Subject: Gantry router for 5 x 12 ft panels

We build woodworking machines for cabinet and furniture factories. We want to add a CNC gantry router with a 5 x 12 ft (1524 x 3660 mm) vacuum table, a router spindle and a drill bank, and to make 40 a year.

Both tools must reach the whole table, and blanks 140 mm thick must pass under the gantry. Rapid travel along and across should be at least 20 m/min. Our customers run a 12.7 mm cutter continuously with up to 500 N of side force; that may push it 0.2 mm off line at most. A part 400 mm square must stay put under the same cut. Shelf holes are 8 mm, in rows at 32 mm pitch. The table must carry 227 kg in its middle, and its top should lie 750 to 950 mm from the floor.

The machine and its cables get a bay of 5.5 x 8 m, with 0.5 m left free ahead of anything that moves towards a wall. The floor takes 4 t. If the gantry meets a person, it must stop before it pushes with 400 N. The heads must not fall when power or air fails.

On site there are 440 V three-phase with 15 kW for the machine, air at 6.2 bar from a 1/2 NPT line, a vacuum pipe of 100 mm bore at 14 to 28 kPa, and a 200 mm extraction hose from above that draws 0.65 m³/s. The control cabinet and vacuum pump stand apart and are not part of this job. Shops are dusty, and between 10 and 30 °C.

We are steel fabricators and machinists. We have no foundry. Our deburring drum takes parts up to 300 mm long; the edges of anything larger are broken by hand.

**Design reasoning**

## What the cut and the sheet ask for

- **Spindle:** 500 N at a radius of 6.35 mm is 3.2 N m. A 7.5 kW motor at 18,000 rpm gives 4 N m continuously.
- **Holding:** a 400 mm square at 14 kPa is pressed down with 2,240 N. With friction of 0.3 it resists 670 N.
- **Speed:** 20 m/min is 333 mm/s. I design for 383 mm/s, or 23 m/min.
- **Table load:** 227 kg is 2,230 N, and the middle of the table lies over a cross tube.

## Moving the gantry, not the sheet

| Choice | Taken | Alternative | Why it loses |
|---|---|---|---|
| Long axis | Gantry moves | Table moves | It sweeps 2 x 3.66 = 7.32 m; with 0.5 m free at each end that is 8.3 m, over the 8 m bay |
| Long drive | Standing 50 x 50 ball screw, turning nut | Same screw turning, one end sliding in a single bearing | Whips near 440 rpm; 80% of that is 350, and 20 m/min needs 400 |
| Screw lead | 50 mm | 25 mm | Needs 800 rpm; the clamped screw whips near 640 |
| Heads | Both on one carriage | Two carriages | A second set of Y and Z drives |
| Frame | Hollow steel weldments | The same, filled with concrete | 0.78 m³ in main tubes and beam adds 1.9 t: 5.3 t in all |

The heads stand 723 mm apart, so covering the table with both takes 1524 + 723 = 2,247 mm of carriage travel. The switches leave 2,390 mm. The beam therefore overhangs the base on both sides.

## A base and beam that can be milled true

Two 200 x 200 x 8 tubes carry the X rails on their outer faces. Six legs hold the table top at 830 mm. Under the central load a 100 x 150 x 3 cross tube, 1,080 mm long, sees 2,230 x 1,080 / 4 = 602 N m, or 9.5 MPa, and sags 0.06 mm.

Welding pulls long tubes out of line, so rails never sit on raw tube. Pads are welded on too thick, the weldment is stress-relieved, and seats and 4 mm ledges are milled in line. The beam is a 250 x 450 x 8 tube. Its feet and the uprights' tops are faced, bolted with M16 screws, squared, then reamed together for dowels.

The carriage and Z plate are 15 mm thick, and would twist under a side load at the cutter. Each gets two welded 100 x 50 x 5 tubes. For the frame I estimate 0.1 mm at the cutter under 500 N.

## Force on each axis

Moving masses are estimates: gantry 1,060 kg, carriage 266 kg, heads 231 kg.

- **X:** two 10 N m servos, belts 24:60. Each side gives 10 x 2.5 x 2π / 0.05 x 0.85 = 2.67 kN. With the carriage at the beam's end, one side moves about 1,150 kg; 2 m/s² takes 2.3 kN. The nut turns at 460 rpm in a 7013 bearing pair. The whole moving weight on a single guide block would be 15.3 kN, against its 49.5 kN rating.
- **Y:** one 10 N m servo, belt 24:72, gives 3.2 kN. A 500 N cut plus 497 kg at 2 m/s² takes 1.5 kN. The right bearing pair can slide 1.5 mm either way; 10 K changes the screw by about 0.4 mm.
- **Z:** a 4 N m servo, belt 24:48, on a 10 mm lead gives 4.3 kN. The heads weigh 2.27 kN. A 100 mm air cylinder with a 25 mm rod at 3.1 bar lifts 2.28 kN, which leaves the servo acceleration and cutting thrust.
- **End stops:** peak drive forces are 5.3 kN a side in X, 6.4 kN in Y and 8.5 kN in Z. The buffers take 10 kN a side, 2 x 5 kN and 10 kN.

## Two tools on one Z plate

The drill bank has its own slide with a 125 mm air stroke. Raised, its drills end 65 mm above the cutter's tip; lowered, 60 mm below it. The cylinder pushes with 1,180 N at 6 bar, or 236 N for each of five drills, before the slide's weight is counted.

The spindle mount is dowelled by a hole and a slot on each face, so a replaced spindle returns upright.

## Vacuum where the work lies

One large plenum would leak wherever no sheet covers the porous board. Eight zones of 762 x 915 mm each have a valve. The valves are normally open, so a power cut does not shut off the vacuum path. Each HDPE tile is fixed by one screw near its middle and slides under six shoulder screws: at the farthest one, 0.6 m x 0.18 mm/m K x 10 K = 1.1 mm, and it has 1.5 mm.

## Chips and dust

If the flow divides by bore, the router hood gets 0.47 m³/s. A baffle leaves a slot of 271 x 66 mm, where the air moves at 26 m/s. Bellows shut the Y rails in; sloping covers shield the X rails.

## Materials and processes

At 40 a year and without a foundry, the frames are cut and welded.

| Pieces | Material | Process and what it asks |
|---|---|---|
| Main tubes, legs, cross tubes, beam | S235 hollow section | Sawn, drilled, welded |
| Rail and screw pads | S235 flat bar | Sawn; milled and tapped after welding; X and Y rail pads in lengths up to 1,180 mm |
| Inner upright plates, carriage and Z plates | S235 plate | Laser-cut; seats faced 1 mm deep after welding; holes for clamping on the mill |
| Bearing housings, nut brackets, end blocks | S235 | Milled and bored, blackened |
| Nut sleeves, distance rings | C45 | Turned |
| Spindle mount, block spacers | Aluminium 6061-T6 | Milled |
| Deck plates | Aluminium 6061-T6, 20 mm | Laser-cut, drilled, tapped |
| Covers, hoods, boxes | DC01, mostly 2 mm | Laser-cut, folded; inside radius equals thickness |
| Dust pipe | DX51D galvanised | Laser-cut, rolled |
| Plenum tiles | HDPE, 13 mm | Routed |
| Filler board | MDF | Sawn |
| Head board | FR4 | Etched and populated |

Large sheets that hands meet get a 0.3 mm edge break, brushed by hand.

Bought: rails, screws, bearings, belts, servos, spindle, drill bank, cylinders, valves, switches, bellows, hoses, and the spoilboard as one whole 5 x 12 ft sheet.

## Cables, air and stopping

Three keyed inlets of different sizes receive the cabinet's leads at the rear. Two 60 mm conduits loop over the floor to the gantry; a third arches to the carriage. Air runs inside the signal conduit.

Each bumper floats on rubber at about 10 N/mm in all. A 9 mm shift trips its switches. I estimate another 23 mm to standstill, so 32 x 10 = 320 N.

## Assembly and service

1. Weld, mill, paint and level the base; fit X rails and screws.
2. Fit the uprights, square and dowel the beam, then add servos, Y drive and bellows.
3. Hang the carriage, then Z plate, tools, hoods and counterbalance.
4. Lay zone valves, deck, tiles and boards; add covers, boxes and bumpers; connect and prove the stop circuit.

For a new X belt, the front end block comes off and the guard slides forward off the screw.

## Check against the brief

- **Reach:** met. At the front limit switch the router's axis stands 11 mm behind the deck's edge, so a table flush with the deck would be missed by that much. The tiles, their risers and the boards therefore start 30 mm back on the deck, which puts the axis 30 - 11 = 19 mm ahead of the table's edge: 6.35 mm for the cutter's radius, and up to 9 mm in case the 18 mm switch trips early. At the rear switch the axis is 4,021 - 3,690 = 331 mm past the table. The drill bank's middle drill passes the table's front edge by 80 mm, the rear by 270 mm and the right, its tightest, by 18 mm.
- **140 mm blanks:** met, 165 mm under the lowest screw heads.
- **Rapid travel:** met by calculation, 23 m/min on both axes.
- **Continuous 500 N cut:** spindle torque met, 3.2 of 4 N m.
- **0.2 mm at the cutter:** to be tested, with little margin. The frame's estimated 0.1 mm is joined by the cutter's own bending: 0.08 mm for a solid steel shank loaded 51 mm below the collet, and more with flutes. Flutes, collet and spindle bearings can use up the 0.02 mm left, so their share must be worked out before release; if the total passes 0.2 mm, the cutter must be solid carbide.
- **400 mm part:** to be tested; 670 N before losses through the board.
- **Shelf holes:** met, five 8 mm drills at 32 mm. They plunge together and the row lies across the table, so single holes fall to the router, after a change to an 8 mm cutter.
- **227 kg:** met, 9.5 MPa in the cross tube, which yields at 235 MPa.
- **Table height:** met, 830 mm.
- **Bay:** width met, 4.66 m. Length about 6.7 m with the conduits, plus 0.5 m in front, or more if the light curtain needs it, and 0.5 m behind the conduits, which move rearward too: at least 7.7 of 8 m; how the conduits lie as the gantry travels is to be tested.
- **4 t:** not shown. The moving masses make 1.56 t and the base about 1.9 t, of which main tubes and deck are 0.83 t: 3.45 t, or 3.7 t with 227 kg on the table. All pieces must be added up from the model before release; if they pass 4 t, the deck must be thinner. Weigh the first machine.
- **Contact under 400 N:** to be tested at the two bumpers, which face forward beside the table. Missed behind the gantry and over the table, where there is no bumper: the space behind must be fenced, and nobody may lean over the table while it runs. To ensure that, the fence must run on along both sides, and a light curtain in the stop circuit must close the front, with its reset outside and in view of the whole space; its distance, and the room for it in the bay, have to be worked out.
- **Heads must not fall:** met by calculation. The 8 N m spring brake holds 8 x 2 x 2π / 0.01 = 10 kN against 2.27 kN; pilot check valves hold the drill slide.
- **15 kW:** to be tested. Router and drills do not cut together, so shaft power is at most 13 kW. The losses of motors, inverter and amplifiers have to be added up; if they exceed the other 2 kW, the controller must cap the axes' power during a cut.
- **Air, vacuum and extraction connections:** met, 1/2 NPT, 100 mm bore and 200 mm.
- **10 to 30 °C:** met for the Y screw, and for tiles laid at about 20 °C, as worked above.
- **Dust:** to be tested on the X and Z drives. Their screws run without bellows, so the ball nuts must be ordered with wipers.

Other weak spots: the conduits lie open on the floor, where people can trip, so the fence must take them in; the drill hose has no gate and always takes its share of air, so it needs one that shuts while the router cuts; the hood widens just under its pipe, where the air slows to about 9.5 m/s and chips may drop back, so it must be tapered to the pipe; and the only stop button is at the front, where it will lie behind the light curtain. Each side fence must carry another on its outside, at the end next to the curtain, in the same circuit.

The model that follows has neither the fence nor the light curtain and stop buttons that go with it, and release waits for all of them.

design.py (build123d, millimetres) builds the pieces and their assembly, and ends with product, the parts list, where each made piece names the folder of its shop programs. Its other words: bodies: what moves as one, the first standing still; joins: how the copies of a body hold; joints: a tree, each at 0 in the pose drawn; stops: copies that meet at the end of a range; couples: gears, screws, belts and cables; cables: drawn only; order: each copy with the way it comes from, and how far; show: about six seconds of the product at work; slings: cloth or cord fast to two bodies; carries: the load of its use; yearly: how many are made in a year; spec: the ratings, loads, sizes and flows of such a product; drives: what moves each axis; tools: tool points with their payload; tolerances: datums, sizes and fits that matter, by piece. Part 1 of 6:

FILE: design.py
"""Moving-gantry CNC wood router with a 5 x 12 ft vacuum table, a router spindle and a drill bank.

Axis X runs along the table (y), axis Y across it (x), axis Z upright.
Base sizes count from the floor under the middle of the deck's front edge.
Gantry sizes count from the uprights' front face and the beam's underside; carriage and head sizes also from the carriage's middle.
"""

import math
from collections import defaultdict, namedtuple
from contextlib import contextmanager, nullcontext
from functools import cache

from build123d import *


# ---------------------------------------------------------------- sizes

SHEET, PLATE = 2, 15  # covers; machine plates
FACING, FACING_R, FACING_RIM, LEDGE = 1, 10, 4, 4  # milled after welding: a flat seat in a plate, and the datum ledge on a pad
DOWEL_L, DOWEL_TIGHT, DOWEL_SLIP = 36, 11.98, 12.03  # holes reamed for ISO 2338 pins of 12
LEAD_IN = 0.5  # chamfer on seats and shaft ends
EDGE_BREAK = 0.3  # on cut edges that a hand meets
CLEAR = {3: 3.4, 4: 4.5, 5: 5.5, 6: 6.6, 8: 9, 10: 11, 12: 13.5, 16: 17.5}  # ISO 273
PITCH = {3: 0.5, 4: 0.7, 5: 0.8, 6: 1, 8: 1.25, 10: 1.5, 12: 1.75, 16: 2, 18: 1, 24: 3}  # M18 x 1 is the switches' thread
HEAD = {3: 5.5, 5: 8.5, 6: 10, 8: 13, 10: 16, 12: 18, 16: 24}  # ISO 4762
HEX_KEY = {3: 2.5, 5: 4, 6: 5, 8: 6, 10: 8, 12: 10, 16: 14}
CLINCH_HOLE, STANDOFF_HOLE = {5: 6.4, 6: 8.7}, {3: 4.2, 5: 7.1}  # self-clinching nuts and standoffs
SUNK = 0.5  # a countersunk head under its face
SINK = {d: 2.24 * d + 2 * SUNK for d in (5, 8)}  # ISO 10642

# Table
TABLE_W, TABLE_L, TABLE_Z = 1524, 3660, 830
TABLE_Y = 30  # from the deck's front edge to the table's; the router's axis stops 11 mm behind the deck's
SPOIL_T, PLENUM_T, DECK_T = 25, 13, 20
DECK_Z = TABLE_Z - SPOIL_T - PLENUM_T
ZONES = 4  # rows of vacuum zones
TILE_W, TILE_L = TABLE_W / 2, TABLE_L / ZONES
ZONE_YS = [TABLE_Y + (k + 0.5) * TILE_L for k in range(ZONES)]
GROOVE_W, GROOVE_DEEP, GRID_X, GRID_Y, GRID_NX, GRID_NY = 18, 9, 78, 80, 9, 11
SEAL_IN, SEAL_W, SEAL_DEEP, SEAL_R = 30, 8, 5, 20
TILE_PLAY, TILE_SHOULDER, TILE_SHOULDER_L, TILE_HEAD, TILE_LIFT = 1.5, 6, 8, 13, 0.2  # room for a tile to grow or shrink by 16 K
PORT_X, PORT_D = TILE_W / 2 - (GRID_NX - 1) * GRID_X / 2, 60
FILLER_L, FILLER_GAP = 570, 10
PANEL_W, PANEL_L, PANEL_X, PANEL_Y, PANEL_T, UNDERLAY_T = 1270, 2440, -30, 1640, 18, 12

# Base
BASE_L, BASE_X = 4800, 740  # length; outer face of the main tubes
TUBE, WALL, TUBE_Y = 200, 8, 65
FRAME_Z = DECK_Z - DECK_T
TUBE_X, TUBE_Z = BASE_X - TUBE / 2, FRAME_Z - TUBE / 2
FOOT, FOOT_T, LEVEL_X = 305, 25, 126
LEG_D, LEG_WALL, LEG_Y, LEG_PITCH = 150, 5, 140, 2225
LEG_YS = [LEG_Y + k * LEG_PITCH for k in range(3)]
CROSS_W, CROSS_H, CROSS_WALL, CROSS_L = 100, 150, 3, 2 * (BASE_X - TUBE)
CROSS_YS = [TUBE_Y + CROSS_W / 2, *[k * TILE_L for k in range(1, ZONES + 1)], 4170, BASE_L - TUBE_Y - CROSS_W / 2]
SKIRT_T, SKIRT_IN, SKIRT_Z = 3, 50, 40
FRONT_SKIRT_Y, REAR_SKIRT_Y = LEG_YS[0] - LEG_D / 2 + SKIRT_IN, LEG_YS[-1] + LEG_D / 2 - SKIRT_IN
WAY_X, WAY_Z, WAY_D, WAY_PIPE, WAY_WALL = 450, 590, 40, 50, 2  # the stop button's cable way from one end skirt to the other
SKIRT_SPAN = REAR_SKIRT_Y - FRONT_SKIRT_Y - 2 * SKIRT_T
HEADER_W, HEADER_H, HEADER_WALL, HEADER_Z = 220, 120, 3, 390
RISER_D, GASKET_T, GASKET_GAP, MAIN_D, MAIN_BORE, SPIGOT_L, VALVE_COIL = 70, 8, 5.6, 110, 100, 60, 125
ZONE_VALVE_H, ZONE_COIL = 100, 95
CAP_T, FASCIA_T, FASCIA_Z, FASCIA_RETURN = 20, 3, 560, 68
STOP_X, STOP_Z, LEGEND = 458, 690, 95  # stop button and its plate
COVER_OUT, COVER_FLANGE, COVER_DROP = 70, 18, 53
END_Y, END_OUT, END_H, END_T, END_SUNK, END_PAD_T = TUBE_Y, 38, 90, 50, 21, 12  # end block, and its pad on the frame; the X switches pass it 15 mm clear of the screw
INLET_Y, INLET_Z = 4320, 150

# Guides: the usual profile rail series
Guide = namedtuple("Guide", "w h waist pitch screw bore sink top gap block_w body flange length steel bx by tap deep")
GUIDE35 = Guide(34, 29, 25, 80, 8, 14, 12, 55, 7.5, 70, 70, 12, 112.4, 80, 50, 50, 8, 12)
GUIDE25 = Guide(23, 22, 16.6, 60, 6, 11, 9, 36, 5.5, 70, 47, 14, 84, 58, 45, 57, 8, 14)
GUIDE20 = Guide(20, 17.5, 14.6, 60, 5, 9.5, 8.5, 30, 4.6, 44, 44, 8, 77.5, 50.5, 36, 32, 5, 6)
PAD_W, PAD_T, Z_PAD_T, LEDGE_W = 50, 20, 30, 10
STAND_OFF = 135  # from a tube's face to the plate that runs on it
SPACER_L, SPACER_T, SPACER_LIP = 120, STAND_OFF + FACING - PAD_T - GUIDE35.top, 5
X_RAIL_L, Y_RAIL_L, Z_RAIL_L, SLIDE_RAIL_L = 4700, 3500, 840, 480
X_RAIL_Z = 695
LONG_PAD, SHORT_PAD, PAD_GAP = 1180, 1100, 20  # the X and Y pads are welded on in lengths, and milled in line on base and beam
X_PADS, Y_PADS = (LONG_PAD, LONG_PAD, SHORT_PAD, LONG_PAD), (LONG_PAD, SHORT_PAD, LONG_PAD)
NIPPLE_L, GREASE_LINE, OUTLET_L = 12, 4, 8

# End stops, each for its drive's peak force
X_STOP, X_STOP_T, X_STOP_BOLTS = (620, 848, 660, 733), 25, [(640, X_RAIL_Z), (715, X_RAIL_Z)]
X_BUFFER_AT, BUFFER_H = (834, 712), 30
STOP_L, STOP_BOLT_PITCH, STOP_SUNK, BUFFER_AT = 50, 26, 14, 19
Stop = namedtuple("Stop", "high buffer d")  # heights over the rail pad; the buffer's diameter
Y_STOP, Z_STOP = Stop(80, 65, 30), Stop(60, 43, 40)

# Home and limit switches look sideways at steel that passes them
OVERRUN, Z_OVERRUN = 25, 6  # from switch to buffer; from full speed X stops in 15 mm, Y in 12 and Z in 3
SWITCH_GAP, SHORT_BARREL, X_BARREL, LONG_BARREL, SWITCH_PLUG, SWITCH_LEAD = 2, 30, 52, 60, 14, 10
SWITCH_BRACKET_T, SWITCH_BOLTS = 5, (62, 92)
X_SWITCH_Z, Y_SWITCH_Y, Z_SWITCH_X = -382, 80, 28

# Ball screws, their bearings and belts
Nut = namedtuple("Nut", "d lead body length flange thick flats circle screw pilot")
X_NUT = Nut(50, 50, 75, 130, 110, 16, 110, 93, 8, 5)  # 460 rpm at full speed; the longest free span whips at 640
Y_NUT = Nut(50, 50, 75, 130, 110, 16, 85, 93, 10, 114)  # 460 rpm at full speed; the screw whips at 620 or more
Z_NUT = Nut(25, 10, 40, 85, 62, 12, 48, 51, 6, 73)
Seat = namedtuple("Seat", "bore outer pair foot cap wide thick cap_pitch ring nut_d nut_t bolt_pitches sunk play", defaults=[0])
X_SEAT = Seat(65, 100, 36, 61, 116, 116, 48, 88, 26, 85, 12, (64, 20), 0)  # 7013 pair, KMK13
Y_SEAT = Seat(35, 72, 34, 43, 84, 140, 50, 68, 10, 52, 9, (108, 24), 11)  # 7207 pair, KMK7
Y_TAIL_SEAT = Y_SEAT._replace(play=1.5)  # its pair slides either way as the screw warms and cools
Z_SEAT = Seat(20, 47, 28, 34, 62, 140, 40, 46, 10, 32, 9, (76, 0), 12)  # 7204 pair, KMK4
BEARING_CAP_T, SHOULDER, NIP = 6, 4, 0.4  # the outer rings stand proud by the nip, so that the cap clamps them
X_SCREW_X, X_SCREW_Z, X_JOURNAL, X_END = 815, 605, 30, 11
SLEEVE_BORE, SLEEVE_NECK, SLEEVE_FLANGE, SLEEVE_PITCH = 52, 4, 15, 2
X_SEAT_Y = 56
Y_SCREW, Y_SEAT_XS, Y_END = (65, 220), (-2160, 1320), 22
Z_SEAT_Z, Z_THREAD_L, Z_END, Z_NUT_Z = 1050, 560, 18, 830
Y_BRACKET_W, Y_BRACKET_T, Y_BRACKET_OVER = 130, 60, 46
Z_BRACKET_W, Z_BRACKET_T, Z_BRACKET_OVER = 80, 40, 28
Belt = namedtuple("Belt", "large small teeth angle")  # HTD 5M; angle: the way from the screw to its servo
X_BELT, Y_BELT, Z_BELT = Belt(60, 24, 148, -19), Belt(72, 24, 180, 68), Belt(48, 24, 100, 90)
BELT_PITCH, BELT_W, BELT_BACK, BELT_LAND = 5, 25, 1.17, 0.57
PULLEY_L, PULLEY_HUB, PULLEY_RIM, PULLEY_OFF = 40, 10, 1.5, 18
SERVO, SERVO_PILOT, SERVO_CIRCLE, SERVO_FLANGE, SERVO_SHAFT, SERVO_SHAFT_L = 130, 110, 145, 14, 22, 58
SERVO_L, BRAKE_SERVO_L, ENCODER_D, ENCODER_L, PLUG_OUT, TENSION = 213, 220, 90, 35, 110, 6
X_AXIS, Y_AXIS, Z_AXIS, EFFICIENCY = (X_NUT, 10, 383), (Y_NUT, 10, 383), (Z_NUT, 4, 125), 0.85  # screw, servo in N m, speed in mm/s
Key = namedtuple("Key", "high sunk")
KEY_W, KEY_L, KEY, LOW_KEY = 6, 30, Key(6, 3.5), Key(4, 2.5)  # DIN 6885-1; DIN 6885-3 on the hollow sleeve

# Gantry
GANTRY_Y, GANTRY_Z = 4250, 1000
UP_X, INNER_T, UP_GAP, OUTER_T = BASE_X + STAND_OFF, 20, 260, 12
UP_MID, UP_OUT = UP_X + INNER_T + UP_GAP / 2, UP_X + INNER_T + UP_GAP + OUTER_T
UP_D, UP_LOW, UP_HIGH, UP_WALL = 395, -410, -25, 8
UP_TOP_T, BEAM_FOOT_T, JOINT_PLATE = 22, 22, 25  # top and foot are milled flat from this plate after welding; the top stands proud of the side plates
NOSE = [(-25, UP_HIGH), (-140, -180), (-140, -345)]
X_BLOCK_YS, X_BLOCK_Z = (-80, 390), X_RAIL_Z - GANTRY_Z
MOTOR_PLATE_T, PILLAR_L, PILLAR_D, PILLAR_BORE = 12, 68, 14, 8
GUARD = [(-265, -346), (-265, -460), (-70, -561), (121, -561), (121, -355), (-125, -355), (-156, -346)]  # its flat, from the upright's middle
GUARD_Z = -458
BEAM_Y, BEAM_D, BEAM_H, BEAM_END, BEAM_LEFT = 120, 250, 450, 2320, -2235
BEAM_RIGHT, BEAM_BACK = BEAM_END - PLATE, BEAM_Y + BEAM_D
Y_RAIL_ZS, Y_BLOCK_X = (45, 395), 440
ROOF = [(-10, 439), (-10, 490), (70, 605), (280, 605), (280, BEAM_H + SHEET), (310, BEAM_H + SHEET)]
BELT_COVER = [(-10, 4), (366, 4), (366, 449), (278, 601), (72, 601), (-10, 483)]  # its flat, between the folded edges
ROOF_SEAM = 700  # the roof is folded in three lengths, butted over ribs
LEFT_ROOF, MIDDLE_ROOF, RIGHT_ROOF = (BEAM_LEFT + 0.5, -ROOF_SEAM), (-ROOF_SEAM, ROOF_SEAM), (ROOF_SEAM, BEAM_RIGHT - 0.5)
ROOF_WAY_Z, ROOF_RIB_T, ROOF_RIB_XS = 500, 8, (-1500, -ROOF_SEAM, ROOF_SEAM, 1500)
TRAY_X, TRAY_L, TRAY_W, TRAY_H, TRAY_SLOT_X = -650, 1450, 130, 110, 325
BELLOWS_Y, BELLOWS_H, PLEATS, PLEAT, BELLOWS_BAR, BELLOWS_BAR_D, BELLOWS_BAR_L = -5, 450, 112, 20, 20, 30, 410
TRACK_Y, TRACK_W, TRACK_T = BELLOWS_Y + PLEAT + 2, 25, 8  # behind the bellows
SILL_LIP, SILL_BOLT_Y, MIDDLE_SILL_L, OUTER_SILL_L, OUTER_SILL_X = 8, 155, 1764, 1042, 1689
BUMPER_IN, BUMPER_OUT, BUMPER_Y, BUMPER_BACK, BUMPER_Z, BUMPER_H, BUMPER_T = 940, 2330, -690, 220, -132, 194, 3
BUMPER_LIP, BUMPER_RETURN, BUMPER_RIB_T, BUMPER_TAB, TARGET_D, TARGET_L, TARGET_GAP = 35, 100, 8, 32, 18, 60, 3
ARM_W, ARM_H, ARM_T, ARM_L, ARM_XS, HANGER_T, MOUNT_D, MOUNT_H = 80, 60, 6, 810, (UP_OUT, 2225), 12, 50, 50
ARM_Y, ARM_Z = (BUMPER_Y + BUMPER_BACK) / 2, BUMPER_Z - BUMPER_H / 2
ARM_GAUGE, ARM_BOLT_GAUGE, ARM_MOUNTS, ARM_SWITCH, ARM_BOLTS = 52, 35, (-375, 175), 275, (265, 385)  # holes from the arm's heel and middle
BUMPER_RIB_Z = ARM_Z + ARM_T + 2 * MOUNT_H

# Carriage
CARRIAGE_X, CARRIAGE_LEFT, CARRIAGE_RIGHT, TOWER_HALF, TOWER_Z = -1190, -620, 675, 295, 1100
CARRIAGE_BACK = BEAM_Y - STAND_OFF
CARRIAGE_FACE = CARRIAGE_BACK - PLATE
RIB_X, RIB_T, RIB_D, RIB_H = 70, 10, 195, 460
BRACE_W, BRACE_H, BRACE_WALL = 100, 50, 5
CARRIAGE_BRACE_L, CARRIAGE_BRACE_PITCH, HEAD_BRACE_L, SPINE_AT, CROSS_BRACE_AT = 1000, 206, 580, (305, 310), (-150, 695)
SHELF_FRONT, SHELF_D, TOP_BOX_H = -112, 300, 165
Z_RAIL_X, Z_RAIL_Z, Z_BLOCK_ZS = 200, 565, (490, 900)
Z_SCREW_Y = CARRIAGE_FACE + FACING - Z_SEAT.foot
BALANCE_X, BALANCE_Z, BALANCE_CAP, BALANCE_BORE, BALANCE_TOP, BALANCE_LOW, BALANCE_PIN_Z = 590, 580, 114, 100, 235, -123, 235
HOUSING_X, HOUSING_Y, HOUSING_Z = 490, -175, 40
VALVE_PLATE_T, VALVE_Z, VALVE_X, FILTER_X, REGULATOR_X, REGULATOR_Z = 10, 1160, 380, 530, -355, 1130

# Heads
Z_BACK = CARRIAGE_FACE - Z_PAD_T - GUIDE25.top + FACING
Z_FACE, BALANCE_Y = Z_BACK - PLATE, Z_BACK - PLATE / 2
Z_PLATE_LOW, Z_PLATE_NOTCH, Z_PLATE_TOP = 185, 444, 945
MAIN_X, DRILL_X = 308, -415
SPINDLE_MOUNT_T, SPINDLE_MOUNT_H, SPINDLE_MOUNT_Z = 50, 400, 430
SPINDLE_W, SPINDLE_D, SPINDLE_L, SPINDLE_Z, COLLET_Z, TIP_Z, CUTTER_D = 120, 140, 380, 190, 115, 55, 12.7  # ER32
MOUNT_FACE = Z_FACE + FACING - SPINDLE_MOUNT_T
SPINDLE_Y = MOUNT_FACE - SPINDLE_D / 2
HOOD_W, HOOD_Y, HOOD_D, HOOD_LOW, HOOD_TOP = 275, -530, 418, 300, 895
BAFFLE, HOOD_BACK = [(185, HOOD_TOP - SHEET), (185, 800), (68, 640), (68, 200), (118, 150), (260, 150)], 374
APRON_TOP, APRON_LOW, APRON_OUT, APRON_RETURN, CHEEK_LOW, BRUSH_Z = 420, 140, 10, 110, 195, 60
SPINDLE_WAY, SPINDLE_PLUG_X, SPINDLE_PLUG_OUT, BLAST_WAY, BLAST_D = (95, 520), -30, 25, (145, 240), 20
DOOR_W, DOOR_LOW, DOOR_TOP = 200, 185, 385
CLAMP_YS, CLAMP_ZS, CLAMP_TOP, CLAMP_W, CLAMP_H, CLAMP_T = (220, 345), (325, 385), 405, 70, 170, 5
CASING_W, CASING_D, CASING_H, CASING_AT, CASING_TOPS, CASING_CAP_H = 130, 170, 235, SPINDLE_WAY[0], (660, 375), 55
PIPE_D, PIPE_T, PIPE_L, PIPE_AT, COLLAR_H, COLLAR_T, DUCT_PLAY = 160, 1, 390, 92, 40, 5, 1
DUCT_D, BRANCH_H, BRANCH_FORK, BRANCH_ARM, HOSE_D = 200, 335, 315, 380, 100
SLIDE_RAIL_X, SLIDE_RAIL_Z, SLIDE_BLOCK_ZS, SLIDE_HALF, SLIDE_LOW, SLIDE_TOP, SELECT_STROKE = 85, 470, (400, 650), 112, 350, 700, 125
SLIDE_BACK = Z_FACE + FACING - GUIDE20.top
SELECT_X, SELECT_Y, SELECT_Z, SELECT_E, SELECT_L, SELECT_ROD = -210, SLIDE_BACK - PLATE / 2, 640, 65, 231, 37  # ISO 15552, bore 50
SELECT_PORTS, SELECT_REEDS = (18, SELECT_L - 18), (55, 178)
CLEVIS_L, CLEVIS_PIN, PIN_EYE = 64, 16, 16.03  # ISO 8140, M16 x 1.5
DRILL_Y, BANK_Z, BANK_H, BANK_MOTOR_H, DRILLS, DRILL_PITCH, DRILL_TIP_Z = -290, 348, 130, 290, 5, 32, 120
GEARBOX_BACK = 110  # from the drills
DRILL_BOX_X, DRILL_BOX_W, DRILL_BOX_Y, DRILL_BOX_D, DRILL_BOX_H = -515, 430, -405, 235, 175
HATCH_X, HATCH_Z, HATCH_W, HATCH_H = 30, 240, 290, 90
SHROUD = [(-550, 358), (-550, 585), (-467, 980), (-297, 980), (-297, 358)]
SHROUD_Y, SHROUD_D, POST_D, POSTS = -400, 230, 20, [(-370, 950), (-370, 780), (-480, 810)]
STUB_X, STUB_Z, STUB_L, STUB_WALL, STRAP_T = -467, 895, 170, 3, 10
STUB_Y = SHROUD_Y - STRAP_T - HOSE_D / 2
ELBOW_Y, ELBOW_Z, ELBOW_R, ELBOW_END = -328, 250, 90, 35

# Junction boxes and the head board
BOX_W, BOX_H, BOX_D, LID_LIP, LID_PLAY, LID_GASKET_T = 200, 240, 108, 15, 6, 6
Inlet = namedtuple("Inlet", "d across along pin rings")  # thread, its nut, place on the wall, pins' size, pins in each ring
POWER_INLET, CONTROL_INLET, ENCODER_INLET = Inlet(50, 57, -80, 2.4, (1, 6, 12)), Inlet(40, 46, -18, 1.6, (1, 6, 9, 14, 18)), Inlet(36, 41, 36, 1, (1, 6, 12, 18, 24))
INLET_HIGH = 50
LID_Z, EARTH_AT, LUG_L = BOX_D + LID_GASKET_T * 2 / 3, (55, 95), 22
CONDUIT, POWER, SIGNAL, SENSOR, AIR, AIR_MAIN = 60, 12, 8, 6, 8, 12
GLAND = {CONDUIT: 63, POWER: 20, SIGNAL: 16, SENSOR: 16}
STRIP_L, STRIP_W, STRIP_H, STRIP_Y, STRIP_LIFT = 150, 44, 90, 10, 8
BOARD_L, BOARD_W, BOARD_T, BOARD_Y, BOARD_LIFT = 150, 56, 1.6, -64, 20
CARRIAGE_EARTH, HEAD_EARTH = (-110, 1075), (-80, 900)  # the bonding wire across the Z rails
BASE_BOX_AT, GANTRY_BOX_Z, HEAD_BOX_AT = (220, 250), -280, (190, 960)

# Travels, between the buffers
X_RANGE = [BASE_L / 2 + end * (BASE_L / 2 - TUBE_Y + CAP_T - BUFFER_H - SPACER_L / 2) - GANTRY_Y - y for end, y in zip((-1, 1), X_BLOCK_YS)]
Y_RANGE = [end * (Y_RAIL_L / 2 - BUFFER_H - SPACER_L / 2 - Y_BLOCK_X) - CARRIAGE_X for end in (-1, 1)]
Z_RANGE = [Z_RAIL_Z - Z_RAIL_L / 2 + BUFFER_H - Z_PLATE_NOTCH, Z_RAIL_Z + Z_RAIL_L / 2 - BUFFER_H - Z_PLATE_TOP]

# The switches see the X screws' end blocks, the upper Y blocks and the Z nut's bracket. At the lower Z switch the collet is 22 mm over the table
X_SWITCH_YS = {end: BASE_L / 2 + end * (BASE_L / 2 - END_Y - END_T + OVERRUN) - GANTRY_Y - limit for end, limit in zip((-1, 1), X_RANGE)}
Y_SWITCH_X = CARRIAGE_X + Y_RANGE[1] + Y_BLOCK_X + GUIDE35.steel / 2 - OVERRUN
Z_SWITCH_ZS = (Z_NUT_Z + Z_RANGE[0] + Z_OVERRUN, Z_NUT_Z + Z_BRACKET_T + Z_RANGE[1] - Z_OVERRUN)
X_SWITCH_ENDS = {1: (-1, 1), -1: (1,)}  # each side homes at the rear, which squares the gantry

STEEL, THIN, TURNED, ALUMINIUM = "mild steel S235", "steel DC01", "steel C45", "aluminium 6061-T6"
WHITE, LIGHT, GREY, BLACK, BLACKENED = "#e6e6e2 paint", "#b4b4b2 paint", "#8c8c8c paint", "#1c1c1e paint", "blackened steel"

# ---------------------------------------------------------------- features

UP = (Align.CENTER, Align.CENTER, Align.MIN)
DOWN = (Align.CENTER, Align.CENTER, Align.MAX)
X, Y, Z = Vector(1, 0, 0), Vector(0, 1, 0), Vector(0, 0, 1)
PIECES = {}


def piece_name(function):
    return function.__name__.removeprefix("make_").replace("_", " ").capitalize()


def made(material, finish, **more):
    """Enters a piece that the shop makes in the parts list."""
    def enter(function):
        PIECES[piece_name(function)] = {"folder": function.__name__.removeprefix("make_"), "material": material, "finish": finish, **more}
        return cache(function)
    return enter


def bought(name, material, finish, grams, **more):
    """Enters a bought piece in the parts list."""
    def enter(function):
        PIECES[piece_name(function)] = {"bought": name, "material": material, "finish": finish, "grams": grams, **more}
        return cache(function)
    return enter


def thread(d, start, way, length, male=False, pitch=None):
    return {"male": male, "d": d, "pitch": pitch or PITCH[d], "from": list(start), "to": list(Vector(start) + way * length)}


def grid(dx, dy, x=0, y=0):
    """The corners of a rectangle, or the ends of a line."""
    return [(x + i * dx / 2, y + j * dy / 2) for i in ((-1, 1) if dx else (0,)) for j in ((-1, 1) if dy else (0,))]


def row(count, pitch, middle=0):
    return [middle + (k - (count - 1) / 2) * pitch for k in range(count)]


def polar(radius, angle, x=0, y=0):
    return x + radius * math.cos(math.radians(angle)), y + radius * math.sin(math.radians(angle))


def face_at(origin, normal, x_dir=None):
    return Plane(origin, x_dir or (Y if abs(normal.X) > 0.9 else X), normal)


def slab(outline, thickness, plane=Plane.XY, radius=0, mode=Mode.ADD):
    """Extrudes a polygon, its corners rounded."""
    with BuildSketch(plane) as sketch:
        with BuildLine():
            Polyline(*outline, close=True)
        make_face()
        if radius:
            fillet(sketch.vertices(), radius)
    extrude(sketch.sketch, thickness, dir=plane.z_dir, mode=mode)


def oblong(x0, x1, y0, y1):
    return [(x0, y0), (x1, y0), (x1, y1), (x0, y1)]


def block(x0, x1, y0, y1, z0, z1, radius=0, mode=Mode.ADD):
    slab(oblong(x0, x1, y0, y1), z1 - z0, Plane.XY.offset(z0), radius, mode)


def rounds(d, start, end, points=((0, 0),), plane=Plane.XY, mode=Mode.ADD):
    """Cylinders square to a plane."""
    with Locations(*[plane.location * Pos(x, y, start) for x, y in points]):
        Cylinder(d / 2, end - start, align=UP, mode=mode)


def holes(d, points=((0, 0),), depth=None, plane=Plane.XY):
    """Holes through a plate, or to a depth under a face."""
    rounds(d, -(depth or 200), 0 if depth else 200, points, plane, Mode.SUBTRACT)


def countersinks(d, points, z):
    with Locations(*[(x, y, z) for x, y in points]):
        Cone(d / 2 - min(d / 3, 8), d / 2, min(d / 3, 8), align=DOWN, mode=Mode.SUBTRACT)


def counterbores(size, points, plane, deep=None):
    holes(CLEAR[size], points, plane=plane)
    holes(HEAD[size] + 2, points, deep or size + 0.5, plane)


def slots(length, width, points, angle=0):
    with BuildSketch() as sketch:
        with Locations(*points):
            SlotOverall(length, width, rotation=angle)
    extrude(sketch.sketch, 100, both=True, mode=Mode.SUBTRACT)


def under_foot(x, y, w, h):
    """The facing on which a foot of this size stands."""
    return x - w / 2 - FACING_RIM, x + w / 2 + FACING_RIM, y - h / 2 - FACING_RIM, y + h / 2 + FACING_RIM


def facings(areas, z):
    """Flat, bare seats in the face at z of a welded plate."""
    for area in areas:
        block(*area, z - FACING, z + FACING, FACING_R, Mode.SUBTRACT)


def dowel_holes(d, points, plane):
    """Reamed through, with a lead-in at a face."""
    holes(d, points, plane=plane)
    with Locations(*[plane.location * Pos(x, y) for x, y in points]):
        Cone(4 + LEAD_IN, 6 + LEAD_IN, 2, align=DOWN, mode=Mode.SUBTRACT)


def dowel_slot(part, plane):
    """Takes the second dowel of a pair that lies along the plane's x; blind, with a lead-in."""
    with BuildSketch(plane) as sketch:
        SlotOverall(DOWEL_SLOT_L, DOWEL_SLIP)
    extrude(sketch.sketch, -SEAT_SLOT_DEEP, mode=Mode.SUBTRACT)
    chamfer(part.faces().filter_by(plane).sort_by(Axis(plane.origin, plane.z_dir))[-1].inner_wires().edges(), LEAD_IN)


def grease_fitting(plane):
    rounds(7, -1, 5, plane=plane)
    rounds(5, 5, NIPPLE_L, plane=plane)


def turned(profile, mode=Mode.ADD):
    """Revolves a profile of (radius, z) about z."""
    with BuildSketch(Plane.XZ) as sketch:
        with BuildLine():
            Polyline(*profile, close=True)
        make_face()
    revolve(sketch.sketch.faces(), Axis.Z, mode=mode)


def hexagon(across, z0, z1, mode=Mode.ADD):
    slab([polar(across / math.sqrt(3), 60 * k) for k in range(6)], z1 - z0, Plane.XY.offset(z0), mode=mode)


def ring(outer, bore, z0, z1, plane=Plane.XY):
    with BuildSketch(plane.offset(z0)) as sketch:
        Circle(outer / 2)
        Circle(bore / 2, mode=Mode.SUBTRACT)
    extrude(sketch.sketch, z1 - z0)


def hollow_section(w, h, wall, length):
    with BuildSketch() as sketch:
        RectangleRounded(w, h, 2 * wall)
        RectangleRounded(w - 2 * wall, h - 2 * wall, wall, mode=Mode.SUBTRACT)
    extrude(sketch.sketch, length)


def fold(line, start, end, plane=Plane.XY, t=SHEET):
    """Bent sheet that lies to the left of a line; the inside radius is one thickness."""
    points = [Vector(p) for p in line]
    ways = [(b - a).normalized() for a, b in zip(points, points[1:])]
    lefts = [Z.cross(way) for way in ways]
    other = [p + (a + b) * (t / (1 + a.dot(b))) for p, a, b in zip(points, lefts[:1] + lefts, lefts + lefts[-1:])]
    with BuildSketch(plane.offset(start)) as sketch:
        with BuildLine():
            Polyline(*points, *other[::-1], close=True)
        make_face()
        for k in range(1, len(points) - 1):
            radii = (2 * t, t) if ways[k - 1].cross(ways[k]).Z > 0 else (t, 2 * t)
            for corner, radius in zip((points[k], other[k]), radii):
                fillet(sketch.vertices().sort_by_distance(corner)[0], radius)
    extrude(sketch.sketch, end - start, dir=plane.z_dir)


def pan(w, h, deep, sides="LRBT", relief=0):
    """A sheet on z = 0 with its left, right, bottom and top edges folded up; its corners are notched past the bends by the relief."""
    x0, x1, y0, y1 = [way * (size / 2 - (2 * SHEET + relief) * (side in sides)) for side, way, size in zip("LRBT", (-1, 1, -1, 1), (w, w, h, h))]
    for size, low, high, plane, span in ((w, "L", "R", Plane.XZ, (-y1, -y0)), (h, "B", "T", Plane.YZ, (x0, x1))):
        if low in sides or high in sides:
            fold([(-size / 2, deep)] * (low in sides) + [(-size / 2, 0), (size / 2, 0)] + [(size / 2, deep)] * (high in sides), *span, plane)


def relieved_flat(outline):
    """The flat between folded edges; at its corners it ends a little short of the bends."""
    with BuildSketch() as sketch:
        with BuildLine():
            Polyline(*outline, close=True)
        make_face()
        offset(amount=-EDGE_BREAK, kind=Kind.INTERSECTION)
    extrude(sketch.sketch, SHEET, dir=Z)


def edge_flange(a, b, deep):
    """Folds up the edge from a to b of a sheet on z = 0 that lies to its left."""
    way = Vector(b) - Vector(a)
    fold([(-2 * SHEET, deep), (-2 * SHEET, 0), (2 * SHEET, 0)], SHEET, way.length - SHEET, Plane(a, Z.cross(way), way))


def break_edges(part, t=SHEET):
    """Chamfers the outline and the cut-outs of a sheet on both faces; round holes stay square for what sits in them."""
    skins = [face for face in part.faces() if face.area > t * face.outer_wire().length or all(abs(edge.length - t) > 1e-4 for edge in face.edges())]
    edges = [edge for face in skins for edge in face.edges() if not edge.is_closed]
    chamfer([edge for edge in edges if edges.count(edge) == 1], EDGE_BREAK)


def pitch_radius(teeth):
    return teeth * BELT_PITCH / (2 * math.pi)


def belt_span(belt):
    """The distance between the pulleys at which a belt is taut, and the slant of its runs."""
    r1, r2, span = pitch_radius(belt.large), pitch_radius(belt.small), belt.teeth * BELT_PITCH / 2
    for _ in range(20):
        slant = math.asin((r1 - r2) / span)
        span = (belt.teeth * BELT_PITCH - r1 * (math.pi + 2 * slant) - r2 * (math.pi - 2 * slant)) / (2 * math.cos(slant))
    return span, slant


def rail_holes(guide, length):
    return [(x, 0) for x in row(round(length / guide.pitch), guide.pitch)]


def nut_holes(nut):
    return [polar(nut.circle / 2, angle) for angle in (0, 45, 135, 180, 225, 315)]


def block_port(guide):
    return face_at((guide.length / 2, 0, (guide.h + guide.top) / 2), X)


def nut_port(nut):
    """Grease goes in at the body of the turning X nut, and at the flange of the others."""
    radius, angle, z = {X_NUT: (nut.body / 2, 90, -nut.length / 2), Y_NUT: (nut.flats / 2, -90, -nut.thick / 2), Z_NUT: (nut.flange / 2, -22.5, -nut.thick / 2)}[nut]
    return Plane((*polar(radius, angle), z), Z, (*polar(1, angle), 0))


def servo_holes(x=0, y=0):
    return [polar(SERVO_CIRCLE / 2, 45 + 90 * k, x, y) for k in range(4)]


def servo_seat(at, angle):
    """Slots in which a servo slides to tighten its belt."""
    slots(SERVO_PILOT + 0.4 + TENSION, SERVO_PILOT + 0.4, [at], angle)
    slots(11 + TENSION, 11, servo_holes(*at), angle)


# ---------------------------------------------------------------- hole patterns, each shared by the pieces that it joins

DECK_BOLTS = [p for y in row(4, 230) for p in grid(2 * TUBE_X, 0, 0, y)]
TILE_BOLTS, TILE_ANCHOR = [p for y in row(3, 400) for p in grid(TILE_W - 28, 0, 0, y)], (-GRID_X / 2, GRID_Y / 2)  # outside the seal; on a land in the middle
DECK_YS = [*[y - TABLE_Y for y in ZONE_YS], (TABLE_L + BASE_L) / 2]
END_PITCHES, FASCIA_BOLT_XS = (60, 26), row(2, 60)
END_BOLTS = grid(*END_PITCHES)
COVER_BOLTS, COVER_BOLT_DOWN = row(2, 600), 7
BOX_BOLTS, STRIP_BOLTS = grid(168, 200), grid(STRIP_L + 16, 0, 0, STRIP_Y)
BOX_SEAT = [(-x, y) for x, y in [*BOX_BOLTS, EARTH_AT]]  # a box's holes, seen from the front
BOARD_BOLTS, INLET_BOLTS = grid(BOARD_L - 10, BOARD_W - 10), grid(80, 0)
X_BLOCK_BOLTS = [p for y in X_BLOCK_YS for p in grid(GUIDE35.bx, GUIDE35.by, y, X_BLOCK_Z)]
X_SEAT_BOLTS = grid(*X_SEAT.bolt_pitches[::-1], X_SEAT_Y - X_SEAT.thick / 2, X_SCREW_Z - GANTRY_Z)
X_SERVO = polar(belt_span(X_BELT)[0], X_BELT.angle, X_SCREW_X - UP_MID, X_SCREW_Z - GANTRY_Z)
Y_SERVO = polar(belt_span(Y_BELT)[0], Y_BELT.angle, *Y_SCREW)
Z_SERVO = polar(belt_span(Z_BELT)[0], Z_BELT.angle, 0, Z_SCREW_Y)
MOTOR_PLATE_BOLTS, GUARD_BOLTS = grid(140, 50, 0, -355), grid(140, 0, 30, GUARD_Z)
NOSE_BOLT_ZS, NOSE_PITCH = (-205, -305), UP_GAP + (INNER_T + OUTER_T) / 2
BEAM_BOLTS, BEAM_DOWELS = grid(170, 280), grid(80, 0, 0, -140)  # the dowels lie in front of the beam, open from above
ROOF_BOLT_XS, ROOF_BOLT_Y, TRAY_BOLTS = row(10, 470), 298, [(x, 95) for x in row(3, 600)]
BELT_COVER_BOLTS, LIFTING_BOLTS = [(320, 50), (320, 400), (40, 470)], grid(75, 0, 140, 14)
BELLOWS_BOLT_ZS, BELLOWS_BOLT_Y = row(2, 240, BEAM_H / 2), BELLOWS_Y + PLEAT / 2
CARRIAGE_BAR_BOLTS = [(x, z) for z in BELLOWS_BOLT_ZS for x in (CARRIAGE_LEFT + BELLOWS_BAR / 2, CARRIAGE_RIGHT - BELLOWS_BAR / 2)]
MIDDLE_SILL_BOLTS, OUTER_SILL_BOLTS = row(3, 700), row(2, 800)
SILL_BOLT_XS = MIDDLE_SILL_BOLTS + [side * OUTER_SILL_X + x for side in (-1, 1) for x in OUTER_SILL_BOLTS]
ARM_SEAT = [(ARM_Y + y, ARM_Z + ARM_BOLT_GAUGE) for y in ARM_BOLTS]
BUMPER_MOUNTS = [(ARM_XS[arm] + ARM_GAUGE, ARM_Y + ARM_MOUNTS[k]) for arm, k in ((0, 0), (1, 0), (1, 1))]
BUMPER_TARGETS = [(x + ARM_GAUGE, y) for x, y in zip(ARM_XS, row(2, 2 * ARM_SWITCH, ARM_Y))]
Y_BLOCK_BOLTS = [p for x in (-Y_BLOCK_X, Y_BLOCK_X) for z in Y_RAIL_ZS for p in grid(GUIDE35.bx, GUIDE35.by, x, z)]
Y_FOOT, Z_FOOT = (90, 32), (60, 20)  # screw pitches in the nut brackets' feet
Z_BLOCK_BOLTS = [p for x in (-Z_RAIL_X, Z_RAIL_X) for z in Z_BLOCK_ZS for p in grid(GUIDE25.by, GUIDE25.bx, x, z)]
SLIDE_BLOCK_BOLTS = [p for x in (-SLIDE_RAIL_X, SLIDE_RAIL_X) for z in SLIDE_BLOCK_ZS for p in grid(GUIDE20.by, GUIDE20.bx, x, z)]
TOP_BOX_BOLTS = grid(220, 0, 0, PLATE / 2)
BRACKET_BOLTS = grid(26, 0, 268, 1080)  # valve plate on the right, regulator on the left
VALVE_BOLTS, FILTER_BOLTS, GREASE_BOLTS, OUTLETS = grid(104, 0), grid(60, 0, 0, -35), grid(0, 64), [(0, y) for y in row(5, 8)]
Y_GREASE, Z_GREASE, SLIDE_GREASE = Pos(-575, 220), Pos(-40, 595), Pos(142, 540) * Rot(0, 0, 90)
BALANCE_BOLTS, HOUSING_BOLT_XS, HOUSING_BOLT_ZS = grid(136, 80), (510, 662), (160, 500)
SPINDLE_BOLTS, SPINDLE_MOUNT_BOLTS, HOOD_BOLT_ZS = grid(80, 220), grid(210, 320), (445, 612)
HOOD_BOLTS, HOOD_BACK_BOLTS = [(MOUNT_FACE + SPINDLE_MOUNT_T / 2 - HOOD_Y, z) for z in HOOD_BOLT_ZS], grid(160, 0)
SPINDLE_DOWELS, SPINDLE_MOUNT_DOWELS, Z_SEAT_DOWELS, DOWEL_OUT = grid(0, 220), grid(210, 0), grid(112, 0), 16
SPINDLE_DOWEL_OUT, DOWEL_SLOT_L, DOWEL_SLOT_DEEP = 20, 14, 22  # the slot takes 1 mm either way in the pitch of the spindle's dowels
SEAT_SLOT_DEEP = 24  # the same slot, for the second dowel in the spindle mount's back and the Z bearing housing's foot
CLAMP_BOLTS = [(y, z) for y in CLAMP_YS for z in CLAMP_ZS]
DOOR_BOLTS, HATCH_BOLTS = grid(170, 0, 0, DOOR_LOW + 12), [(-35, 10), (85, -25)]
SELECT_BOLTS, BANK_BOLTS, DRILL_BOX_BOLTS, ELBOW_BOLTS = grid(46.5, 46.5), grid(80, 160, 0, 480), grid(170, 120), grid(120, 0)
DRILL_BACK_BOLTS = grid(160, 90, 0, -BANK_H / 2)

# Facings, and the holes by which their plates are held on the mill
UPRIGHT_JIG_HOLES, CARRIAGE_JIG_HOLES, Z_JIG_HOLES = grid(280, 130, UP_D / 2, -155), grid(520, 250, 0, 650), grid(360, 240, -60, 680)
UPRIGHT_FACINGS = [(-160, 470, X_BLOCK_Z - 55, X_BLOCK_Z + 50), (-15, X_SEAT_Y + FACING_RIM, -470, X_BLOCK_Z)]
CARRIAGE_BACK_FACINGS = [*[under_foot(x, z + out, SPACER_L, 90) for x in (-Y_BLOCK_X, Y_BLOCK_X) for z, out in zip(Y_RAIL_ZS, (-5, 10))], under_foot(0, Y_SCREW[1], Y_BRACKET_T, Y_BRACKET_W)]
CARRIAGE_FRONT_FACINGS = [under_foot(0, Z_SEAT_Z + Z_SEAT.thick / 2, Z_SEAT.wide, Z_SEAT.thick)]
Z_BACK_FACINGS = [*[under_foot(x, z, GUIDE25.block_w, GUIDE25.steel) for x in (-Z_RAIL_X, Z_RAIL_X) for z in Z_BLOCK_ZS], under_foot(0, Z_NUT_Z + Z_BRACKET_T / 2, Z_BRACKET_W, Z_BRACKET_T)]
Z_FRONT_FACINGS = [*[under_foot(x, SLIDE_RAIL_Z, GUIDE20.w, SLIDE_RAIL_L) for x in row(2, 2 * SLIDE_RAIL_X, DRILL_X)], under_foot(MAIN_X, SPINDLE_MOUNT_Z, HOOD_W + 20, SPINDLE_MOUNT_H)]

# Glands: wall, place along it, height over the box's back, size of the lead
BASE_GLANDS = [*[("T", x, high, SENSOR) for x, high in zip(row(4, 26), (30, 45, 60, 80))], ("B", 0, 50, POWER), ("L", -62, 52, CONDUIT), ("L", 72, 52, CONDUIT)]
GANTRY_GLANDS = [("T", 72, 30, POWER), ("T", 72, 70, SIGNAL), ("T", 40, 30, SENSOR), ("T", 44, 70, SENSOR), ("T", 8, 30, POWER), ("T", 16, 66, SIGNAL), ("T", -4, 86, SENSOR),
                 ("L", -70, 30, POWER), ("L", -60, 70, SIGNAL), ("L", 60, 25, SENSOR), ("L", 60, 62, SENSOR), ("L", 60, 86, SENSOR),
                 ("T", -54, 52, CONDUIT), ("B", -42, 52, CONDUIT), ("B", 42, 52, CONDUIT), ("L", -32, 86, SENSOR), ("R", -60, 80, SENSOR), ("R", 60, 80, SENSOR)]
HEAD_GLANDS = [*[("B", x, BOARD_LIFT + 5, SENSOR) for x in row(5, 26)], *[("B", x, 70, d) for x, d in zip(row(5, 32), (POWER, POWER, POWER, SIGNAL, POWER))], ("L", 68, 52, CONDUIT), ("L", -50, 48, SIGNAL)]


def box_wall(wall):
    """The outer face of a junction box's wall: x along it, y up from the box's back."""
    normal = {"L": -X, "R": X, "B": -Y, "T": Y}[wall]
    return Plane(normal * ((BOX_W if wall in "LR" else BOX_H) / 2), Z.cross(normal), normal)


def gland_face(wall, along, high):
    normal = box_wall(wall).z_dir
    return face_at(box_wall(wall).origin + (Y if wall in "LR" else X) * along + Z * high, normal)


# ---------------------------------------------------------------- base

@made(STEEL, WHITE)
def make_foot():
    with BuildPart() as part:
        block(-FOOT / 2, FOOT / 2, -FOOT / 2, FOOT / 2, 0, FOOT_T, 6)
        holes(24, [(LEVEL_X, 0)])
        break_edges(part, FOOT_T)
    return part.part


@made(STEEL, WHITE)
def make_leg():
    with BuildPart() as part:
        hollow_section(TUBE, LEG_D, LEG_WALL, FRAME_Z - TUBE - FOOT_T)
        holes(9, [(0, 60)], LEG_WALL, Plane.YZ.offset(TUBE / 2))  # vent
    return part.part


@made(STEEL, WHITE)
def make_main_tube():
    with BuildPart() as part:
        hollow_section(TUBE, TUBE, WALL, BASE_L - 2 * TUBE_Y)
        holes(8, [(0, y + v - TUBE_Y) for y in DECK_YS for u, v in DECK_BOLTS if u > 0], WALL, Plane.XZ.offset(TUBE / 2))
        holes(9, depth=WALL, plane=face_at((0, TUBE / 2, BASE_L / 4), Y))  # vent in the underside
    return part.part


@made(STEEL, WHITE)
def make_cross_tube():
    with BuildPart() as part:
        hollow_section(CROSS_W, CROSS_H, CROSS_WALL, CROSS_L)
        holes(9, [(0, CROSS_L / 4)], CROSS_WALL, Plane.XZ.offset(CROSS_H / 2))  # vent
    return part.part


@made(STEEL, WHITE)
def make_tube_cap():
    low = FASCIA_Z + FASCIA_T - TUBE_Z
    with BuildPart() as part:
        block(-TUBE / 2, TUBE / 2, low, TUBE / 2 - 2, 0, CAP_T, 5)
        holes(6, [(x, CAP_T / 2) for x in FASCIA_BOLT_XS], 12, Plane.XZ.offset(-low))
        holes(12, [(x - TUBE_X, z - TUBE_Z) for x, z in X_STOP_BOLTS])
    return part.part


def side_skirt():
    half = (LEG_PITCH - LEG_D) / 2
    block(-half, half, SKIRT_Z, FRAME_Z - TUBE, 0, SKIRT_T)


@made(STEEL, WHITE)
def make_side_skirt():
    with BuildPart() as part:
        side_skirt()
        break_edges(part, SKIRT_T)
    return part.part


@made(STEEL, WHITE)
def make_inlet_skirt():
    with BuildPart() as part:
        side_skirt()
        holes(CLINCH_HOLE[6], [(INLET_Y + u - LEG_YS[1] - LEG_PITCH / 2, INLET_Z) for u, _ in INLET_BOLTS])
        break_edges(part, SKIRT_T)
    return part.part


def end_skirt():
    block(-CROSS_L / 2, CROSS_L / 2, SKIRT_Z, FRAME_Z - CROSS_H, 0, SKIRT_T)
    holes(WAY_D, [(WAY_X, WAY_Z)])


@made(STEEL, WHITE)
def make_front_skirt():
    with BuildPart() as part:
        end_skirt()
        break_edges(part, SKIRT_T)
    return part.part


@made(STEEL, WHITE)
def make_rear_skirt():
    with BuildPart() as part:
        end_skirt()
        holes(MAIN_BORE, [(0, HEADER_Z)])
        holes(WAY_D, [(0, WAY_Z)])  # for the zone valves' leads
        holes(CLINCH_HOLE[6], [(BASE_BOX_AT[0] + u, BASE_BOX_AT[1] + v) for u, v in BOX_SEAT])
        break_edges(part, SKIRT_T)
    return part.part


@made(STEEL, WHITE)
def make_vacuum_header():
    start = FRONT_SKIRT_Y + SKIRT_T
    with BuildPart() as part:
        hollow_section(HEADER_W, HEADER_H, HEADER_WALL, SKIRT_SPAN)
        holes(PORT_D, [p for y in ZONE_YS for p in grid(2 * PORT_X, 0, 0, y - start)], HEADER_WALL, Plane.XZ.offset(HEADER_H / 2))
    return part.part


@made(STEEL, WHITE)
def make_riser():  # its top is set by a gauge across the main tubes when it is welded in
    with BuildPart() as part:
        ring(RISER_D, PORT_D, 0, DECK_Z - GASKET_GAP - ZONE_VALVE_H - HEADER_Z - HEADER_H / 2)
    return part.part


@made(STEEL, WHITE)
def make_spigot():
    with BuildPart() as part:
        ring(MAIN_D, MAIN_BORE, 0, SPIGOT_L)
    return part.part


@made(STEEL, WHITE)
def make_cable_pipe():
    with BuildPart() as part:
        ring(WAY_PIPE, WAY_PIPE - 2 * WAY_WALL, 0, SKIRT_SPAN)
    return part.part


@made("foam", "black rubber")
def make_riser_gasket():  # self-adhesive, squeezed 30% by its tile
    with BuildPart() as part:
        ring(RISER_D + 8, PORT_D, 0, GASKET_T)
    return part.part


def rail_pad(guide, length, thickness, stop=0):
    """The rail lies against a ledge; stop: the room for a stop block beyond each end."""
    with BuildPart() as part:
        Box(length + 2 * stop, PAD_W, thickness, align=UP)
        block(-length / 2, length / 2, -PAD_W / 2, -guide.w / 2, thickness, thickness + LEDGE)
        holes(guide.screw, rail_holes(guide, length))
        if stop:
            holes(10, [p for x in row(2, length + stop) for p in grid(STOP_BOLT_PITCH, 0, x)])
    return part.part


@made(STEEL, WHITE)
def make_long_rail_pad():
    return rail_pad(GUIDE35, LONG_PAD, PAD_T)


@made(STEEL, WHITE)
def make_short_rail_pad():
    return rail_pad(GUIDE35, SHORT_PAD, PAD_T)


@made(STEEL, WHITE)
def make_y_stop_pad():
    with BuildPart() as part:
        Box(STOP_L, PAD_W, PAD_T, align=UP)
        holes(10, grid(STOP_BOLT_PITCH, 0))
    return part.part


@made(STEEL, BLACK)
def make_z_rail_pad():
    return rail_pad(GUIDE25, Z_RAIL_L, Z_PAD_T, STOP_L)


@made(STEEL, LIGHT)
def make_stop_plate():
    with BuildPart() as part:
        block(*X_STOP, 0, X_STOP_T, 14)
        holes(CLEAR[12], X_STOP_BOLTS)
        holes(8, [X_BUFFER_AT])
    return part.part


def stop_block(stop):
    """Stands on the rail pad at y = 0; the buffer looks up."""
    with BuildPart() as part:
        block(-16, BUFFER_AT + stop.d / 2 + 1, 0, stop.high, 0, STOP_L)
        holes(8, [(BUFFER_AT, stop.buffer)], 14, Plane.XY.offset(STOP_L))
        counterbores(10, grid(0, STOP_BOLT_PITCH), face_at((0, stop.high, STOP_L / 2), Y), STOP_SUNK)
    return part.part


@made(STEEL, BLACKENED)
def make_y_stop_block():
    return stop_block(Y_STOP)


@made(STEEL, BLACKENED)
def make_z_stop_block():
    return stop_block(Z_STOP)


@made(STEEL, BLACK, threads=[thread(18, (0, 0, 0), Z, SWITCH_BRACKET_T)])
def make_switch_bracket():
    half = [(-16, 16), (16, 16), (26, 10), (SWITCH_BOLTS[-1] + 10, 10)]
    with BuildPart() as part:
        slab([(x, -y) for x, y in half] + half[::-1], SWITCH_BRACKET_T, radius=4)
        holes(18)
        holes(CLEAR[5], [(x, 0) for x in SWITCH_BOLTS])
    return part.part


def screw_pad(length, wide, pitches):
    """Carries one end of a ball screw; seat and ledge are milled in line with the rail pads."""
    with BuildPart() as part:
        Box(length, wide, END_PAD_T, align=UP)
        block(-length / 2, length / 2, -wide / 2 - LEDGE_W, -wide / 2, 0, END_PAD_T + LEDGE)
        holes(8, grid(*pitches[::-1]))
    return part.part


@made(STEEL, WHITE)
def make_end_pad():
    return screw_pad(END_T, END_H, END_PITCHES)

@made(STEEL, WHITE)
def make_housing_pad():
    return screw_pad(Y_SEAT.thick, Y_SEAT.wide, Y_SEAT.bolt_pitches)


@made(STEEL, BLACKENED)
def make_end_block():
    with BuildPart() as part:
        block(BASE_X + END_PAD_T - X_SCREW_X, END_OUT, -END_H / 2, END_H / 2, 0, END_T, EDGE_BREAK)
        holes(X_JOURNAL)
        countersinks(X_JOURNAL + 2 * LEAD_IN, [(0, 0)], END_T)
        counterbores(8, END_BOLTS, face_at((END_OUT, 0, END_T / 2), X), END_SUNK)
        holes(8, [(0, END_T / 2)], END_OUT, Plane.YZ.offset(END_OUT))  # set screw on the journal's flat
    return part.part


def deck_plate(part, length):
    Box(TABLE_W, length, DECK_T, align=UP)
    break_edges(part, DECK_T)
    holes(CLEAR[8], DECK_BOLTS)
    countersinks(SINK[8], DECK_BOLTS, DECK_T)
    for side in (X, -X):
        holes(5, [(y, 0) for y in COVER_BOLTS], 12, face_at(side * TABLE_W / 2 + Z * (DECK_T - COVER_BOLT_DOWN), side))


@made(ALUMINIUM, "aluminium")
def make_deck_plate():
    with BuildPart() as part:
        deck_plate(part, TILE_L)
        holes(RISER_D + 10, grid(2 * PORT_X, 0, 0, TABLE_Y))
        holes(5, [(side * (TILE_W / 2 + x), TABLE_Y + side * y) for side in (-1, 1) for x, y in [*TILE_BOLTS, TILE_ANCHOR]], 15, Plane.XY.offset(DECK_T))
    return part.part


@made(ALUMINIUM, "aluminium")
def make_rear_deck_plate():
    with BuildPart() as part:
        deck_plate(part, BASE_L - TABLE_L)
    return part.part


def seal_track(width, z0, z1, mode=Mode.ADD):
    with BuildSketch(Plane.XY.offset(z0)) as sketch:
        RectangleRounded(TILE_W - 2 * SEAL_IN + width, TILE_L - 2 * SEAL_IN + width, SEAL_R + width / 2)
        RectangleRounded(TILE_W - 2 * SEAL_IN - width, TILE_L - 2 * SEAL_IN - width, SEAL_R - width / 2, mode=Mode.SUBTRACT)
    extrude(sketch.sketch, z1 - z0, mode=mode)


@made("HDPE", "#b9b7b0 plastic")
def make_plenum_tile():  # one vacuum zone, of a size that the router's table takes
    with BuildPart() as part:
        Box(TILE_W - 2 * TILE_PLAY, TILE_L - 2 * TILE_PLAY, PLENUM_T, align=UP)
        with BuildSketch(Plane.XY.offset(PLENUM_T)):
            with GridLocations(GRID_X, 1, GRID_NX, 1):
                SlotCenterToCenter((GRID_NY - 1) * GRID_Y, GROOVE_W, rotation=90)
            with GridLocations(1, GRID_Y, 1, GRID_NY):
                SlotCenterToCenter((GRID_NX - 1) * GRID_X, GROOVE_W)
            with Locations((PORT_X + (GRID_X - TILE_W) / 2, 0)):  # a sump, through which seven grooves reach the port
                RectangleRounded(GRID_X + GROOVE_W, 2 * GRID_Y + GROOVE_W, GROOVE_W / 2)
        extrude(amount=-GROOVE_DEEP, mode=Mode.SUBTRACT)
        seal_track(SEAL_W, PLENUM_T - SEAL_DEEP, PLENUM_T, Mode.SUBTRACT)
        holes(PORT_D, [(PORT_X - TILE_W / 2, 0)])
        holes(CLEAR[5], [TILE_ANCHOR])
        countersinks(SINK[5], [TILE_ANCHOR], PLENUM_T)
        holes(TILE_SHOULDER + 2 * TILE_PLAY, TILE_BOLTS)  # its edges slide under the heads of shoulder screws
        holes(TILE_HEAD + 2 * TILE_PLAY, TILE_BOLTS, PLENUM_T - TILE_SHOULDER_L + TILE_LIFT, Plane.XY.offset(PLENUM_T))
    return part.part


@bought("porous fibreboard, whole stock sheet 5 x 12 ft, 25 thick", "MDF", "#aaa59b paint", 90000)
def make_spoilboard():
    with BuildPart() as part:
        Box(TABLE_W, TABLE_L, SPOIL_T, align=UP)
    return part.part


@made("MDF", "#cfcbc2 paint")
def make_filler_board():
    with BuildPart() as part:
        Box(TABLE_W, FILLER_L, TABLE_Z - DECK_Z, align=UP)
    return part.part


def fascia():
    fold([(-FASCIA_T, DECK_Z - FASCIA_Z), (-FASCIA_T, 0), (FASCIA_RETURN - FASCIA_T - 1, 0)], -TABLE_W / 2, TABLE_W / 2, Plane.YZ, FASCIA_T)
    top, low = DECK_Z - FASCIA_Z - COVER_FLANGE + SHEET, DECK_Z - FASCIA_Z - COVER_DROP
    for side in (-1, 1):  # ears that close the rail covers
        slab([(side * (TABLE_W / 2 + x), z) for x, z in ((0, top), (COVER_OUT, low + SHEET), (COVER_OUT, low - FASCIA_T), (0, low - FASCIA_T))], FASCIA_T, Plane.XZ)
    holes(CLEAR[6], [(side * TUBE_X + x, TUBE_Y - CAP_T / 2) for side in (-1, 1) for x in FASCIA_BOLT_XS])


@made(THIN, WHITE)
def make_front_fascia():
    with BuildPart() as part:
        fascia()
        holes(22.3, [(STOP_X, STOP_Z - FASCIA_Z)], plane=Plane.XZ)  # IEC 60947-5-1 panel hole
        break_edges(part, FASCIA_T)
    return part.part


@made(THIN, WHITE)
def make_rear_fascia():
    with BuildPart() as part:
        fascia()
        break_edges(part, FASCIA_T)
    return part.part


@made(THIN, BLACK)
def make_button_plate():
    with BuildPart() as part:
        block(-LEGEND / 2, LEGEND / 2, -LEGEND / 2, LEGEND / 2, 0, SHEET, 3)
        holes(22.3)
    return part.part


def rail_cover(length, bolts):
    with BuildPart() as part:
        fold([(0, 0), (0, -COVER_FLANGE), (COVER_OUT, -COVER_DROP)], 1 - length / 2, length / 2 - 1, Plane.XZ)
        holes(CLEAR[5], [(y, -COVER_BOLT_DOWN) for y in bolts], plane=Plane.YZ)
        break_edges(part)
    return part.part


@made(THIN, WHITE)
def make_rail_cover():
    return rail_cover(2 * TILE_L, [middle + y for middle in row(2, TILE_L) for y in COVER_BOLTS])


@made(THIN, WHITE)
def make_rear_rail_cover():
    return rail_cover(BASE_L - TABLE_L, COVER_BOLTS)


# ---------------------------------------------------------------- screw drives

@made(ALUMINIUM, "aluminium")
def make_block_spacer():
    """Its lip lies on the guide block's upper side, and a dowel carries the plate, so that no weight hangs on friction."""
    half = GUIDE35.block_w / 2
    with BuildPart() as part:
        Box(SPACER_L, 2 * half, SPACER_T, align=UP)
        block(-SPACER_L / 2, SPACER_L / 2, half, half + SPACER_LIP, -LEDGE, SPACER_T)
        holes(CLEAR[8], grid(GUIDE35.bx, GUIDE35.by))
        dowel_holes(DOWEL_TIGHT, [(0, 0)], Plane.XY.offset(SPACER_T))
    return part.part


def bearing_housing(seat):
    """A block on its foot at -y, bored from above down to a shoulder."""
    top, shoulder = seat.thick + (seat.play or -NIP), seat.thick - seat.pair - seat.play
    block(-seat.wide / 2, seat.wide / 2, -seat.foot, seat.cap / 2, 0, top)
    holes(seat.outer - 2 * SHOULDER)
    holes(seat.outer, depth=top - shoulder, plane=Plane.XY.offset(top))  # H7
    countersinks(seat.outer + 2 * LEAD_IN, [(0, 0)], top)
    holes(6, grid(seat.cap_pitch, seat.cap_pitch), 13, Plane.XY.offset(top))


def bolted_housing(seat, dowels=()):
    with BuildPart() as part:
        bearing_housing(seat)
        if dowels:
            hole, slot = [face_at((x, -seat.foot, seat.thick / 2), -Y) for x, _ in dowels]
            dowel_slot(part, slot)
            dowel_holes(DOWEL_SLIP, [(0, 0)], hole)
        counterbores(8, grid(*seat.bolt_pitches), face_at((0, seat.cap / 2, seat.thick / 2), Y), seat.sunk)
    return part.part
